Subject: Polished hold-down box for a starter battery

Hello,

We fit out show cars and small boats, and our customers want the battery on display. Please design a polished aluminium battery hold-down box for one sealed 12 V starter battery. We expect to sell 300 a year and can pay about $300 each to have them made. It need not be closed in: owners like to see the battery, and air should get round it.

The battery weighs 28 kg. Its foot is 327 x 168.3 mm. It is 171.5 mm high, give or take 1.6 mm, over a raised middle of 270 x 84 mm. Two ribs of the same height, 42 mm wide and 75 mm either side of centre, run back to 74 mm behind the long centre line. The rest of the lid is at least 5 mm lower. The terminals are up to 19.5 mm across, 245 mm apart and 60 mm in front of that line. Keep metal at least 5 mm from them.

Our floors are flat and already drilled for four 5/16 in flat-head bolts (82 degree heads) on a 256 x 94 mm pattern. The space is 450 mm long, 220 mm wide and 210 mm high. The box should weigh 4 kg at most without the battery.

It gets wet, sometimes with salt water. The battery must not rattle, and tightening must not be able to crush its case. It has to pass the US boat test (33 CFR 183.420): no more than 25 mm of movement under a 400 N pull in any direction. Boats also slam, so nothing may bend permanently under a vertical shock of 10 g.

An owner should be able to change the battery with one common hand tool, leaving the box bolted down.

Regards

---

**What the battery does to its holder**

The battery weighs 28 kg, so a 10 g slam is 28 × 9.81 × 10 = 2,750 N. Downward, that goes through the case into the floor. Upward, it goes through whatever lies over the lid and back down to the four floor bolts. The boat test pulls with 400 N in any direction. I let all of that pull act at the top of the holder, although the foot of the battery will really take a good part of it.

The height varies by 3.2 mm in all. A rigid clamp would either leave the lowest battery loose or squeeze the tallest one, so something soft has to take up the difference, and something hard has to limit the squeeze.

**Open frame or closed walls**

A closed box has about 1,000 mm of wall round the battery, 164 mm high. Each millimetre of thickness adds 0.44 kg. With a base and lid that come to about 2.7 kg, the 4 kg limit leaves walls of less than 3 mm. Sheet that thin would have to be bent or welded, then dressed and polished on two faces, and $300 has little room for that. It would also hide the battery. I choose a base tray, a top plate and posts between them.

Four corner posts would halve the side load on each foot, but they double the posts and the screws to undo. Two are enough if they are strong. On the long sides, the 220 mm width leaves 25 mm beyond the tray's pocket: a 12.5 mm socket with about 6 mm of metal either side, and a post in front of the battery's face. At the ends there is room to spare. The posts go there, 368 mm apart, with 12.75 mm of metal between socket and pocket. The tray swells to a blunt point round each one.

**Stopping the foot, clamping the lid**

The tray has a pocket of 330 x 170 mm, 5 mm deep, which leaves the case 1.5 mm a side lengthwise and 0.85 mm across. Friction alone would not do: at 0.3 on lid and foot, the lowest battery, clamped by an estimated 280 N, holds about 250 N, less than the 400 N pull. The pocket's walls take the rest.

Under the top plate, a recess of 278 x 92 mm, 4.5 mm deep, takes the lid's raised middle, with two arms toward the back for the ribs. Its roof is 173.1 mm above the pocket floor, exactly the height of the tallest battery. A foam pad of 260 x 30 x 6 mm sits in a well 2 mm deeper. A nominal battery presses it in by 2.4 mm, the lowest by 0.8 and the tallest by 4.0, less a little as the plate bows. Firm EPDM sponge of grade 2A3 gives 62 to 90 kPa at a quarter squeezed. Over 7,800 mm² that is 480 to 700 N, and I expect about 700 N at the working squeeze.

The plate is drawn down onto the ends of the posts. Their length therefore sets the squeeze, however hard the owner tightens. J-bolts or long rods would adapt to more batteries, but then the case would be the stop.

**The posts are the tight spot**

Pulled across the box, each post is a cantilever: 200 N at 169 mm above the tray gives 34 N·m. The weakest section is the post's foot, 12.54 mm across with a 7.94 mm thread inside. Its section modulus is 162 mm³, so the stress is about 208 MPa against 240 MPa for 6061-T6, before the lower screw's preload and the press fit add theirs. Bar of 7/16 in (11.1 mm) would have 99 mm³ and reach about 340 MPa. So it is 1/2 in bar, used at its stock diameter.

The feet are pressed 5 mm deep into the tray. A 12.54 js7 foot in a 12.5 H7 bore has 0.013 to 0.049 mm of interference. A 5/16-18 screw from below holds each one. These screws cannot be reached once the tray is bolted down, so the press fit and pre-applied thread lock must keep the post from turning when the upper screw is undone.

At the top, the posts enter 13 mm sockets with 0.23 mm clear all round. With the pad unsqueezed on a nominal battery they already stand 2.6 mm inside, and 1.0 mm on the tallest, so the loose plate cannot slide onto a terminal. Each upper screw has 16.7 mm in the post, just over two diameters.

**Two plates from one stock**

Both plates finish at 10.5 mm, from 1/2 in plate. In an upward slam each post carries 1,375 N. Even with the whole load at the middle of the top plate, the moment where the recess's arms begin is 1,375 × 134 = 184 N·m. That section has about 9,900 mm⁴ and its lower face is 6.5 mm from the neutral axis, so it sees about 120 MPa. In the tray, the posts pull 56 mm outside the floor bolts. That is 77 N·m on about 3,700 mm⁴, or some 155 MPa at the top of the rim. The screws see 1,375 / 33.8 = 41 MPa.

Two notches in the front edge clear the terminals. They are 45 mm wide and 245 mm apart, and they break into the recess, so air passes through. Shallow lifts under the plate's tips give fingers a hold. The six grooves on top are ornament.

**Making 300 a year for the price**

If die casting tools for both plates cost $60,000, they would take $200 of each box in the first year. Sand castings need cheaper patterns, but their pores open up under a mirror polish. I mill both plates from sawn plate on a three-axis machine, in two set-ups each, and polish them. That asks for round inside corners, a flat face to hold by, and one ball cutter at one depth for all the grooves. The posts are turned with like ends, so there is one part and no wrong way up. The pad is cut on a steel-rule die from self-adhesive roll.

The four post screws are bought, all 5/16-18 x 7/8 in and stainless. The lower two have flat heads, like the floor bolts, so the tray needs only one countersink angle. The upper two have hex heads, which sit on the plate's flat top. They have a nylon patch and get anti-seize. Knobs would save the tool, but one 30 mm tall on a plate whose top is at 184.6 mm passes the 210 mm limit.

**Putting it together**

The posts are pressed into the tray and the lower screws driven up into them. The pad is stuck into its well. The owner bolts down the tray, lowers in the battery with both terminals capped, lays on the plate and tightens two screws. Then the positive is uncapped, connected and covered with its boot, and only after that the negative is uncapped and connected.

**Against the brief**

- Space: met, 404 x 196 x 190 mm over the upper screw heads, in 450 x 220 x 210 mm.
- Mass: met, about 2.86 kg of the 4 kg allowed.
- Floor pattern: met, at 256 x 94 mm. All heads in the tray lie about 0.25 mm below its faces.
- Terminals: met, 11 mm clear with the battery pushed to one end and 8.7 mm with its lid against the recess, for 5 mm asked. Cable clamps take up some of that, so the positive needs a boot.
- No rattle: a new pad is squeezed at every height in the range. The force, perhaps 280 to 1,400 N, and the pad's lasting set are to be tested.
- No crushing: met for the stated lid on all but the tallest battery, as the posts stop the plate. The tallest battery just touches the roof, so there the plate's flex has to take up the tolerances. For that one it isn't shown: the tolerances and the load its case can bear must be worked out, or the recess and pad made deeper. A flat lid of full height would be clamped directly, with the plate 2.9 mm off the posts' ends.
- 25 mm under 400 N: about 12 mm at the lid by calculation, from 8 mm of room in the recess, 0.5 mm in the sockets and 4 mm of post bending. To be tested.
- 10 g vertical: stresses in the plates and screws stay below yield by calculation; to be tested. The posts' bending as the plates' ends tilt is still to be calculated; if it is too much, the plates must be stiffer. The battery rises 1.6 mm before it meets the roof, the lowest one 3.2 mm. Flexing plates add to that, which can bring the lowest to the end of the pocket's 4.2 mm of straight wall or just past it. Unless a sum of the flex rules that out, the pocket must be deeper.
- One tool: met, with one adjustable spanner, which turns the two upper screws and clamp nuts of any size, provided the posts don't turn too. Their grip has to be checked against the torque that frees those screws. Flat heads would take a 3/16 in hex key, the owner's cable clamps might need a spanner as well, and then the whole change would miss the target. So the upper screws have hex heads, 12.7 mm across flats. They stand about 5 mm higher than flat heads would, which leaves 20 mm below the 210 mm limit.
- Wet use: the screws are stainless, but bare polished aluminium needs washing and waxing. The pocket has no drain yet and needs one. To be tested in salt.
- $300: not costed; makers' quotes must settle it. Stock plate and bar, two set-ups and one post design serve it.

The weakest point is the posts' feet. I estimate that the sockets grip up to 42 N·m against the 34 applied, and the posts have little in hand either. This stays open: a fitted battery should take much of the pull, but it needs a full sum with preload and a test with the box empty. If either falls short, the posts must be thicker and their sockets deeper. Sideways shocks well above the 400 N pull are not covered. The metal plate can also bridge the terminals while it is being lifted off or laid on, so both cables must come off first, the negative one before the positive, and both terminals must be capped. Such a short can burn hands or burst the battery, so every box must be sold with two insulating caps and the positive's boot. They go on the battery and its cable, which the model below leaves out, and aren't among its parts yet.

design.py (build123d, millimetres) builds the pieces and their assembly, and ends with product, the parts list, where each made piece names the folder of its shop programs. Its other words: bodies: what moves as one, the first standing still; joins: how the copies of a body hold; joints: a tree, each at 0 in the pose drawn; after: joints that move first; holds_by: the pair that keeps a setting, or hand, or load; stops: copies that meet at the end of a range; order: each copy with the way it comes from, and how far; show: about six seconds of the product at work; stands: false if it is held, hung or bolted down; mounted: what a wall, door or bench holds; comes_out: pulls right out; carries: the load of its use; yearly: how many are made in a year; spec: the ratings, loads, sizes and flows of such a product; tools: tool points with their payload; tolerances: datums, sizes and fits that matter, by piece.

FILE: design.py
"""Billet battery hold-down box: a base tray, two posts and a padded top plate, held by four screws."""

from math import radians, tan

from build123d import *


MATERIAL = "aluminium 6061-T6"
PAD_MATERIAL = "foam"

# The owner's battery, 327 x 168.3 at its foot; the raised middle of its lid nests in the top plate's recess
BATTERY_H = 171.5  # over that raised middle
BATTERY_SCATTER = 1.6  # on its height, either way; the pad takes it up

# Both plates
PLATE_T = 10.5
BEVEL = 2.5
BUFF_R = 1  # buffing rounds both edges of the bevel
EDGE_BREAK = 0.3
SOCKET_DEPTH = 5  # each post stands this deep in each plate

# One quarter of each outline as (x, y, radius): an end's tip, its hollow and the corner, then the long side
TRAY_END = [(206, 0, 90), (189.5, 55, 300), (180.5, 89.5, 6)]
TOP_END = [(202.5, 0, 80), (186.5, 55, 300), (179.5, 89.5, 6)]
SIDE_HOLLOW, SIDE_TIP = (62, 94, 400), (0, 99, 300)

# Post screws: 5/16-18 UNC x 7/8 in; the lower ones have a flat head with hex socket, ASME B18.3
THREAD_D = 7.94
PITCH = 25.4 / 18
SCREW_L = 22.2
HEAD_ANGLE = 82
HEAD_D = 15.5
HEAD_SHARP_D = 16.66  # where the cone would meet the head's top
KEY_AF, KEY_DEPTH, KEY_MOUTH_D = 4.76, 3.5, 5.7
RIM_R = 0.3
TIP_CHAMFER = 0.8
CLEAR_D = 8.7
SINK_D = 17.1  # heads lie just under the tray's faces
HEX_AF, HEX_H = 12.7, 5.2  # the upper ones have a hex head, ASME B18.2.1, on the top plate's flat face

# Base tray
POCKET_L, POCKET_W, POCKET_R = 330, 170, 3.5  # seat for the battery's case
POCKET_DEPTH = 5
POCKET_LEAD = 0.8
MOUNT_X, MOUNT_Y = 256, 94  # centres of four 5/16 in flat-head bolts, ASME B18.3
SOCKET_D, SOCKET_MOUTH_D = 12.5, 12.9  # bored H7 for the posts' feet

# Posts: 1/2 in bar with like ends, each tapped 5/16-18 UNC-2B
POST_D = 12.7
POST_SPAN = 368
SPIGOT_D = SOCKET_D + 0.04  # pressed into the tray, so that a post neither rocks nor turns
SPIGOT_L = SOCKET_DEPTH + 0.3
SPIGOT_LEAD, SPIGOT_LEAD_L = 0.2, 0.5
THREAD_DEPTH = 21
TAP_DRILL_D, TAP_DRILL_DEPTH, DRILL_POINT = 6.55, 25.5, 140
MOUTH_D = 8.4

# Top plate
NOTCH_SPAN, NOTCH_W, NOTCH_R = 245, 45, 19  # room round the terminals
NOTCH_END_Y = -35.5
NOTCH_MOUTH_R = 5
RECESS_L, RECESS_W, RECESS_R = 278, 92, 6.5  # takes the lid's raised middle
RECESS_DEPTH = 4.5
RELIEF_SPAN, RELIEF_W, RELIEF_END_Y = 150, 50, 79  # two arms of the recess
REBATE_X, REBATE_DEPTH = 194, 3  # finger lift under each tip
TOP_SOCKET_D, TOP_SOCKET_MOUTH_D = 13, 14  # slip over the posts and keep the loose plate off the terminals
BALL_D, GROOVE_DEPTH = 6, 1.4
LONG_GROOVES = [(151, 61.5, 65.5), (161, 24, 29)]  # half length, y at the ends, y of the rounded apex
GROOVE_BOW_R = 2000
PAIRED_GROOVES = [((37, -18), (135, -16.5)), ((27, -56.5), (84.5, -55.5))]  # ends of the right-hand ones

# Pad: firm self-adhesive EPDM sponge, ASTM D1056 2A3; squeezed by a third, it clamps the battery with 700 N
PAD_L, PAD_W, PAD_R, PAD_T = 260, 30, 6, 6
WELL_DEPTH, WELL_ROOM = 2, 1  # its well in the recess's roof, with room to bulge

POSTS = [(-POST_SPAN / 2, 0), (POST_SPAN / 2, 0)]
MOUNTS = [(i * MOUNT_X / 2, j * MOUNT_Y / 2) for i, j in [(-1, -1), (1, -1), (1, 1), (-1, 1)]]


def cone_height(large_d, small_d, angle=HEAD_ANGLE):
    return (large_d - small_d) / 2 / tan(radians(angle / 2))


ROOF_Z = PLATE_T - POCKET_DEPTH + BATTERY_H + BATTERY_SCATTER
TOP_PLATE_Z = ROOF_Z - RECESS_DEPTH
PAD_Z = ROOF_Z + WELL_DEPTH - PAD_T
POST_Z = PLATE_T - SOCKET_DEPTH
POST_L = TOP_PLATE_Z + SOCKET_DEPTH - POST_Z
UPPER_SCREW_Z = TOP_PLATE_Z + PLATE_T
LOWER_SCREW_Z = cone_height(SINK_D, HEAD_SHARP_D)


def plate_outline(end):
    tip, *flank = [*end, SIDE_HOLLOW]
    back = [tip, *flank, SIDE_TIP, *[(-x, y, r) for x, y, r in reversed(flank)]]
    corners = back + [(-x, -y, r) for x, y, r in back]
    with BuildSketch() as outline:
        Polygon(*[(x, y) for x, y, _ in corners], align=None)
        for x, y, radius in corners:
            fillet(outline.vertices().sort_by_distance((x, y, 0))[0], radius)
    return outline.sketch


def notched_outline():
    plain = plate_outline(TOP_END)
    reach = SIDE_TIP[1]
    with BuildSketch() as outline:
        add(plain)
        with Locations((0, NOTCH_END_Y - reach / 2)), GridLocations(NOTCH_SPAN, 0, 2, 1):
            RectangleRounded(NOTCH_W, reach, NOTCH_R, mode=Mode.SUBTRACT)
        flanks = outline.edges().filter_by(Axis.Y)
        fillet([flank.vertices().sort_by(Axis.Y)[0] for flank in flanks], NOTCH_MOUTH_R)
    return outline.sketch


def recess_outline():
    with BuildSketch() as recess:
        Rectangle(RECESS_L, RECESS_W)
        with GridLocations(RELIEF_SPAN, 0, 2, 1):
            Rectangle(RELIEF_W, RELIEF_END_Y, align=(Align.CENTER, Align.MIN))
        fillet(recess.vertices(), RECESS_R)
    return recess.sketch


def pad_outline(room=0):
    with BuildSketch() as outline:
        RectangleRounded(PAD_L + 2 * room, PAD_W + 2 * room, PAD_R + room)
    return outline.sketch


def groove_lines():
    with BuildLine() as lines:
        for x, end_y, apex_y in LONG_GROOVES:
            FilletPolyline((-x, end_y), (0, apex_y), (x, end_y), radius=GROOVE_BOW_R)
        for ends in PAIRED_GROOVES:
            mirror(Line(*ends), Plane.YZ)
    return lines.wires()


def make_groove(line):
    """The room that a ball sweeps along one line of the top face."""
    with BuildPart() as groove:
        with BuildSketch(Plane(line @ 0, x_dir=(0, 0, 1), z_dir=line % 0)):
            Circle(BALL_D / 2)
        sweep(path=line)
        for end, outward in [(0, -1), (1, 1)]:
            with Locations(Plane(line @ end, x_dir=(0, 0, 1), z_dir=outward * (line % end))):
                Sphere(BALL_D / 2, arc_size1=0, align=None)
    return Pos(Z=PLATE_T - GROOVE_DEPTH + BALL_D / 2) * groove.part


def bevelled_plate(outline):
    with BuildPart() as plate:
        extrude(outline, PLATE_T)
        chamfer(plate.edges().group_by(Axis.Z)[-1], BEVEL)
        _, waist, upper = plate.edges().filter_by(Plane.XY).group_by(Axis.Z)
        fillet(waist + upper, BUFF_R)
        chamfer(plate.edges().group_by(Axis.Z)[0], EDGE_BREAK)
    return plate.part


def make_base_tray():
    blank = bevelled_plate(plate_outline(TRAY_END))
    with BuildPart() as tray:
        add(blank)
        # Battery pocket with its lead-in
        with BuildSketch(Plane.XY.offset(PLATE_T)):
            RectangleRounded(POCKET_L, POCKET_W, POCKET_R)
        extrude(amount=-POCKET_DEPTH, mode=Mode.SUBTRACT)
        chamfer(tray.faces().sort_by(Axis.Z)[-1].inner_wires()[0].edges(), POCKET_LEAD)
        # Mounting holes
        with Locations(Plane.XY.offset(PLATE_T - POCKET_DEPTH)), Locations(*MOUNTS):
            CounterSinkHole(CLEAR_D / 2, SINK_D / 2, counter_sink_angle=HEAD_ANGLE)
        # Post sockets, and their screw holes countersunk from below
        with Locations(Plane.XY.offset(PLATE_T)), Locations(*POSTS):
            CounterSinkHole(SOCKET_D / 2, SOCKET_MOUTH_D / 2, SOCKET_DEPTH, HEAD_ANGLE)
        with Locations(Rot(X=180)), Locations(*POSTS):
            CounterSinkHole(CLEAR_D / 2, SINK_D / 2, counter_sink_angle=HEAD_ANGLE)
    return tray.part


def make_top_plate():
    blank, recess, well = bevelled_plate(notched_outline()), recess_outline(), pad_outline(WELL_ROOM)
    grooves = [make_groove(line) for line in groove_lines()]
    with BuildPart() as plate:
        add(blank)
        # Underside: lid recess and finger lifts
        extrude(recess, RECESS_DEPTH, mode=Mode.SUBTRACT)
        with BuildSketch(), PolarLocations(REBATE_X, 2):
            Rectangle(TOP_END[0][0] - REBATE_X, RECESS_W, align=(Align.MIN, Align.CENTER))
        extrude(amount=REBATE_DEPTH, mode=Mode.SUBTRACT)
        # Pad well and post sockets
        extrude(well, RECESS_DEPTH + WELL_DEPTH, mode=Mode.SUBTRACT)
        with Locations(Rot(X=180)), Locations(*POSTS):
            CounterSinkHole(TOP_SOCKET_D / 2, TOP_SOCKET_MOUTH_D / 2, SOCKET_DEPTH, HEAD_ANGLE)
        # Top face: ball-milled grooves and screw holes
        add(grooves, mode=Mode.SUBTRACT)
        with Locations(Plane.XY.offset(PLATE_T)), Locations(*POSTS):
            Hole(CLEAR_D / 2)
    return plate.part


def make_pad():
    outline = pad_outline()
    with BuildPart() as pad:
        extrude(outline, PAD_T)
    return pad.part


def make_post():
    upright = (Align.CENTER, Align.CENTER, Align.MIN)
    point = cone_height(TAP_DRILL_D, 0, DRILL_POINT)
    with BuildPart() as post:
        with BuildSketch(Plane.XZ):
            Polygon((0, 0), (SPIGOT_D / 2 - SPIGOT_LEAD, 0), (SPIGOT_D / 2, SPIGOT_LEAD_L), (SPIGOT_D / 2, SPIGOT_L),
                    (POST_D / 2, SPIGOT_L), (POST_D / 2, POST_L / 2), (0, POST_L / 2), align=None)
        revolve(axis=Axis.Z)
        mirror(about=Plane.XY.offset(POST_L / 2))
        # A blind tapped hole in each end
        with Locations(Rot(X=180), Pos(Z=POST_L)):
            CounterSinkHole(THREAD_D / 2, MOUTH_D / 2, THREAD_DEPTH, counter_sink_angle=90)
            Hole(TAP_DRILL_D / 2, TAP_DRILL_DEPTH)
            with Locations((0, 0, -TAP_DRILL_DEPTH - point)):
                Cone(0, TAP_DRILL_D / 2, point, align=upright, mode=Mode.SUBTRACT)
    return post.part


def make_screw():
    rim, head = cone_height(HEAD_SHARP_D, HEAD_D), cone_height(HEAD_SHARP_D, THREAD_D)
    shank = THREAD_D / 2
    with BuildPart() as screw:
        with BuildSketch(Plane.XZ):
            Polygon((0, 0), (0, -SCREW_L), (shank - TIP_CHAMFER, -SCREW_L), (shank, TIP_CHAMFER - SCREW_L),
                    (shank, -head), (HEAD_D / 2, -rim), (HEAD_D / 2, 0), align=None)
        revolve(axis=Axis.Z)
        fillet(screw.edges().filter_by(GeomType.CIRCLE).sort_by(Axis.Z)[-1], RIM_R)
        CounterSinkHole(KEY_AF / 3, KEY_MOUTH_D / 2, KEY_DEPTH, counter_sink_angle=120)
        with BuildSketch():
            RegularPolygon(KEY_AF / 2, 6, major_radius=False)
        extrude(amount=-KEY_DEPTH, mode=Mode.SUBTRACT)
    return screw.part


def make_hex_screw():
    with BuildPart() as screw:
        Cylinder(THREAD_D / 2, SCREW_L, align=(Align.CENTER, Align.CENTER, Align.MAX))
        with BuildSketch():
            RegularPolygon(HEX_AF / 2, 6, major_radius=False)
        extrude(amount=HEX_H)
        levels = screw.edges().group_by(Axis.Z)
        chamfer(levels[0] + levels[-1], TIP_CHAMFER)
    return screw.part


if __name__ == "__main__":
    tray, plate, pad, post, screw = make_base_tray(), make_top_plate(), make_pad(), make_post(), make_screw()
    hex_screw = make_hex_screw()
    assembly = Compound(children=[
        Location((0, 0, 0)) * tray,  # Base tray-1
        *[Location((x, y, LOWER_SCREW_Z), (180, 0, 0)) * screw for x, y in POSTS],  # Lower screw, thread lock
        *[Location((x, y, POST_Z)) * post for x, y in POSTS],  # Post
        Location((0, 0, TOP_PLATE_Z)) * plate,  # Top plate-1
        Location((0, 0, PAD_Z)) * pad,  # Pad-1
        *[Location((x, y, UPPER_SCREW_Z)) * hex_screw for x, y in POSTS],  # Upper screw
    ])

UNDO = 30 * 360
LIFT = 40  # takes the top plate clear of the terminals
SHOCK_N = 2750  # a 28 kg battery at 10 g
SIDE_PULL_N = 400  # the boat test pulls on the battery; here it all goes into the top plate
POLISHED = {"material": MATERIAL, "finish": "polished aluminium"}


def thread(male, start, end):
    return {"male": male, "d": THREAD_D, "pitch": PITCH, "from": [0, 0, start], "to": [0, 0, end]}


SCREW = {"bought": "countersunk socket screw 5/16-18 x 7/8 in, ASME B18.3", "material": "stainless steel 316",
         "finish": "stainless steel", "grams": 11,
         "threads": [thread(True, -cone_height(HEAD_SHARP_D, THREAD_D), -SCREW_L)]}

product = {
    "name": "Billet battery hold-down box for a boat or car",
    "yearly": 300,
    "pieces": {
        "Base tray": {"folder": "base_tray", **POLISHED},
        "Top plate": {"folder": "top_plate", **POLISHED},
        "Post": {"folder": "post", **POLISHED,
                 "threads": [thread(False, 0, THREAD_DEPTH), thread(False, POST_L, POST_L - THREAD_DEPTH)]},
        "Pad": {"folder": "pad", "material": PAD_MATERIAL, "finish": "black rubber"},
        "Lower screw, thread lock": {**SCREW, "bought": SCREW["bought"] + ", with pre-applied thread lock, IFI 125"},
        "Upper screw": {**SCREW, "bought": "hex head screw 5/16-18 x 7/8 in, ASME B18.2.1, with nylon locking patch",
                        "grams": 14, "threads": [thread(True, -2.5 * PITCH, -SCREW_L)]},  # fitted with anti-seize
    },
    "joins": [["Post-1", "Base tray-1", "press"], ["Post-2", "Base tray-1", "press"], ["Pad-1", "Top plate-1", "glue"]],
    "bodies": {"frame": ["Base tray-1"], "top": ["Top plate-1", "Pad-1"],
               "left screw": ["Upper screw-1"], "right screw": ["Upper screw-2"]},
    "joints": [
        # Both upper screws clamp the plate in service; once they are out a hand lifts it off the posts
        {"name": "lift", "type": "slide", "on": "frame", "moves": "top", "at": [0, 0, TOP_PLATE_Z],
         "axis": [0, 0, 1], "range": [0, LIFT], "comes_out": True,
         "after": {"undo left": UNDO, "undo right": UNDO}, "holds_by": "hand"},
        *[{"name": f"undo {side}", "type": "screw", "on": "frame", "moves": f"{side} screw",
           "at": [x, y, UPPER_SCREW_Z], "axis": [0, 0, 1], "pitch": PITCH, "range": [0, UNDO], "comes_out": True}
          for side, (x, y) in zip(("left", "right"), POSTS)],
    ],
    "stops": [{"joint": "lift", "at": 0, "between": ["Top plate-1", post]} for post in ("Post-1", "Post-2")],
    "order": [
        {"put": ["Base tray-1"]},
        {"put": ["Post-1", "Post-2"], "from": [0, 0, 1], "travel": 30},
        {"put": ["Lower screw, thread lock-1", "Lower screw, thread lock-2"], "from": [0, 0, -1], "travel": 30},
        {"group": "top", "steps": [{"put": ["Top plate-1"]}, {"put": ["Pad-1"], "from": [0, 0, -1], "travel": 30}]},
        {"put": ["@top"], "from": [0, 0, 1], "travel": 30},
        {"put": ["Upper screw-1", "Upper screw-2"], "from": [0, 0, 1], "travel": 30},
    ],
    "show": [
        {"move": {"undo left": UNDO, "undo right": UNDO}, "seconds": 2},
        {"move": {"lift": LIFT}, "seconds": 1},
        {"move": {"lift": 0}, "seconds": 1},
        {"move": {"undo left": 0, "undo right": 0}, "seconds": 2},
    ],
    "tolerances": {  # the press fit of the posts' feet, and posts of one length
        "Post": {"general": "ISO 2768-mK", "datums": [[POST_D / 2 - 1, 0, 0]], "features": [
            {"at": [POST_D / 2 - 1, 0, POST_L], "place": 0.13},
            *[{"at": [SPIGOT_D / 2, 0, z], "size": "js7"} for z in (SPIGOT_L / 2, POST_L - SPIGOT_L / 2)]]},
        "Base tray": {"general": "ISO 2768-mK", "datums": [[0, 0, 0]], "features": [
            {"at": [x, y + SOCKET_D / 2, PLATE_T - SOCKET_DEPTH / 2], "size": "H7"} for x, y in POSTS]},
    },
    "stands": False,
    "mounted": ["Base tray-1"],  # by the owner's four bolts and locknuts
    "carries": [{"on": ["Base tray-1"], "newtons": SHOCK_N},
                {"on": ["Top plate-1"], "newtons": SHOCK_N, "way": [0, 0, 1]}],
    "spec": {
        "size": [404, 196, 190], "grams": 2860, "use": "vehicle, boat, wet",
        "volts": 12, "amps": 0, "watts_lost": 0,  # the battery's voltage; the holder has no circuit
        "mates": [["Base tray-1", "battery case 327 x 168.3"], ["Base tray-1", f"holes {MOUNT_X} x {MOUNT_Y}"]],
        # The cables come off first, and both screws are undone
        "swap": {"pull": [0, 0, 1], "grip": "Top plate-1", "release": "undo left", "live": False, "tools": True},
        "loads": [{"on": "Top plate-1", "newtons": SIDE_PULL_N, "way": way} for way in ([1, 0, 0], [0, 1, 0])],
    },
}
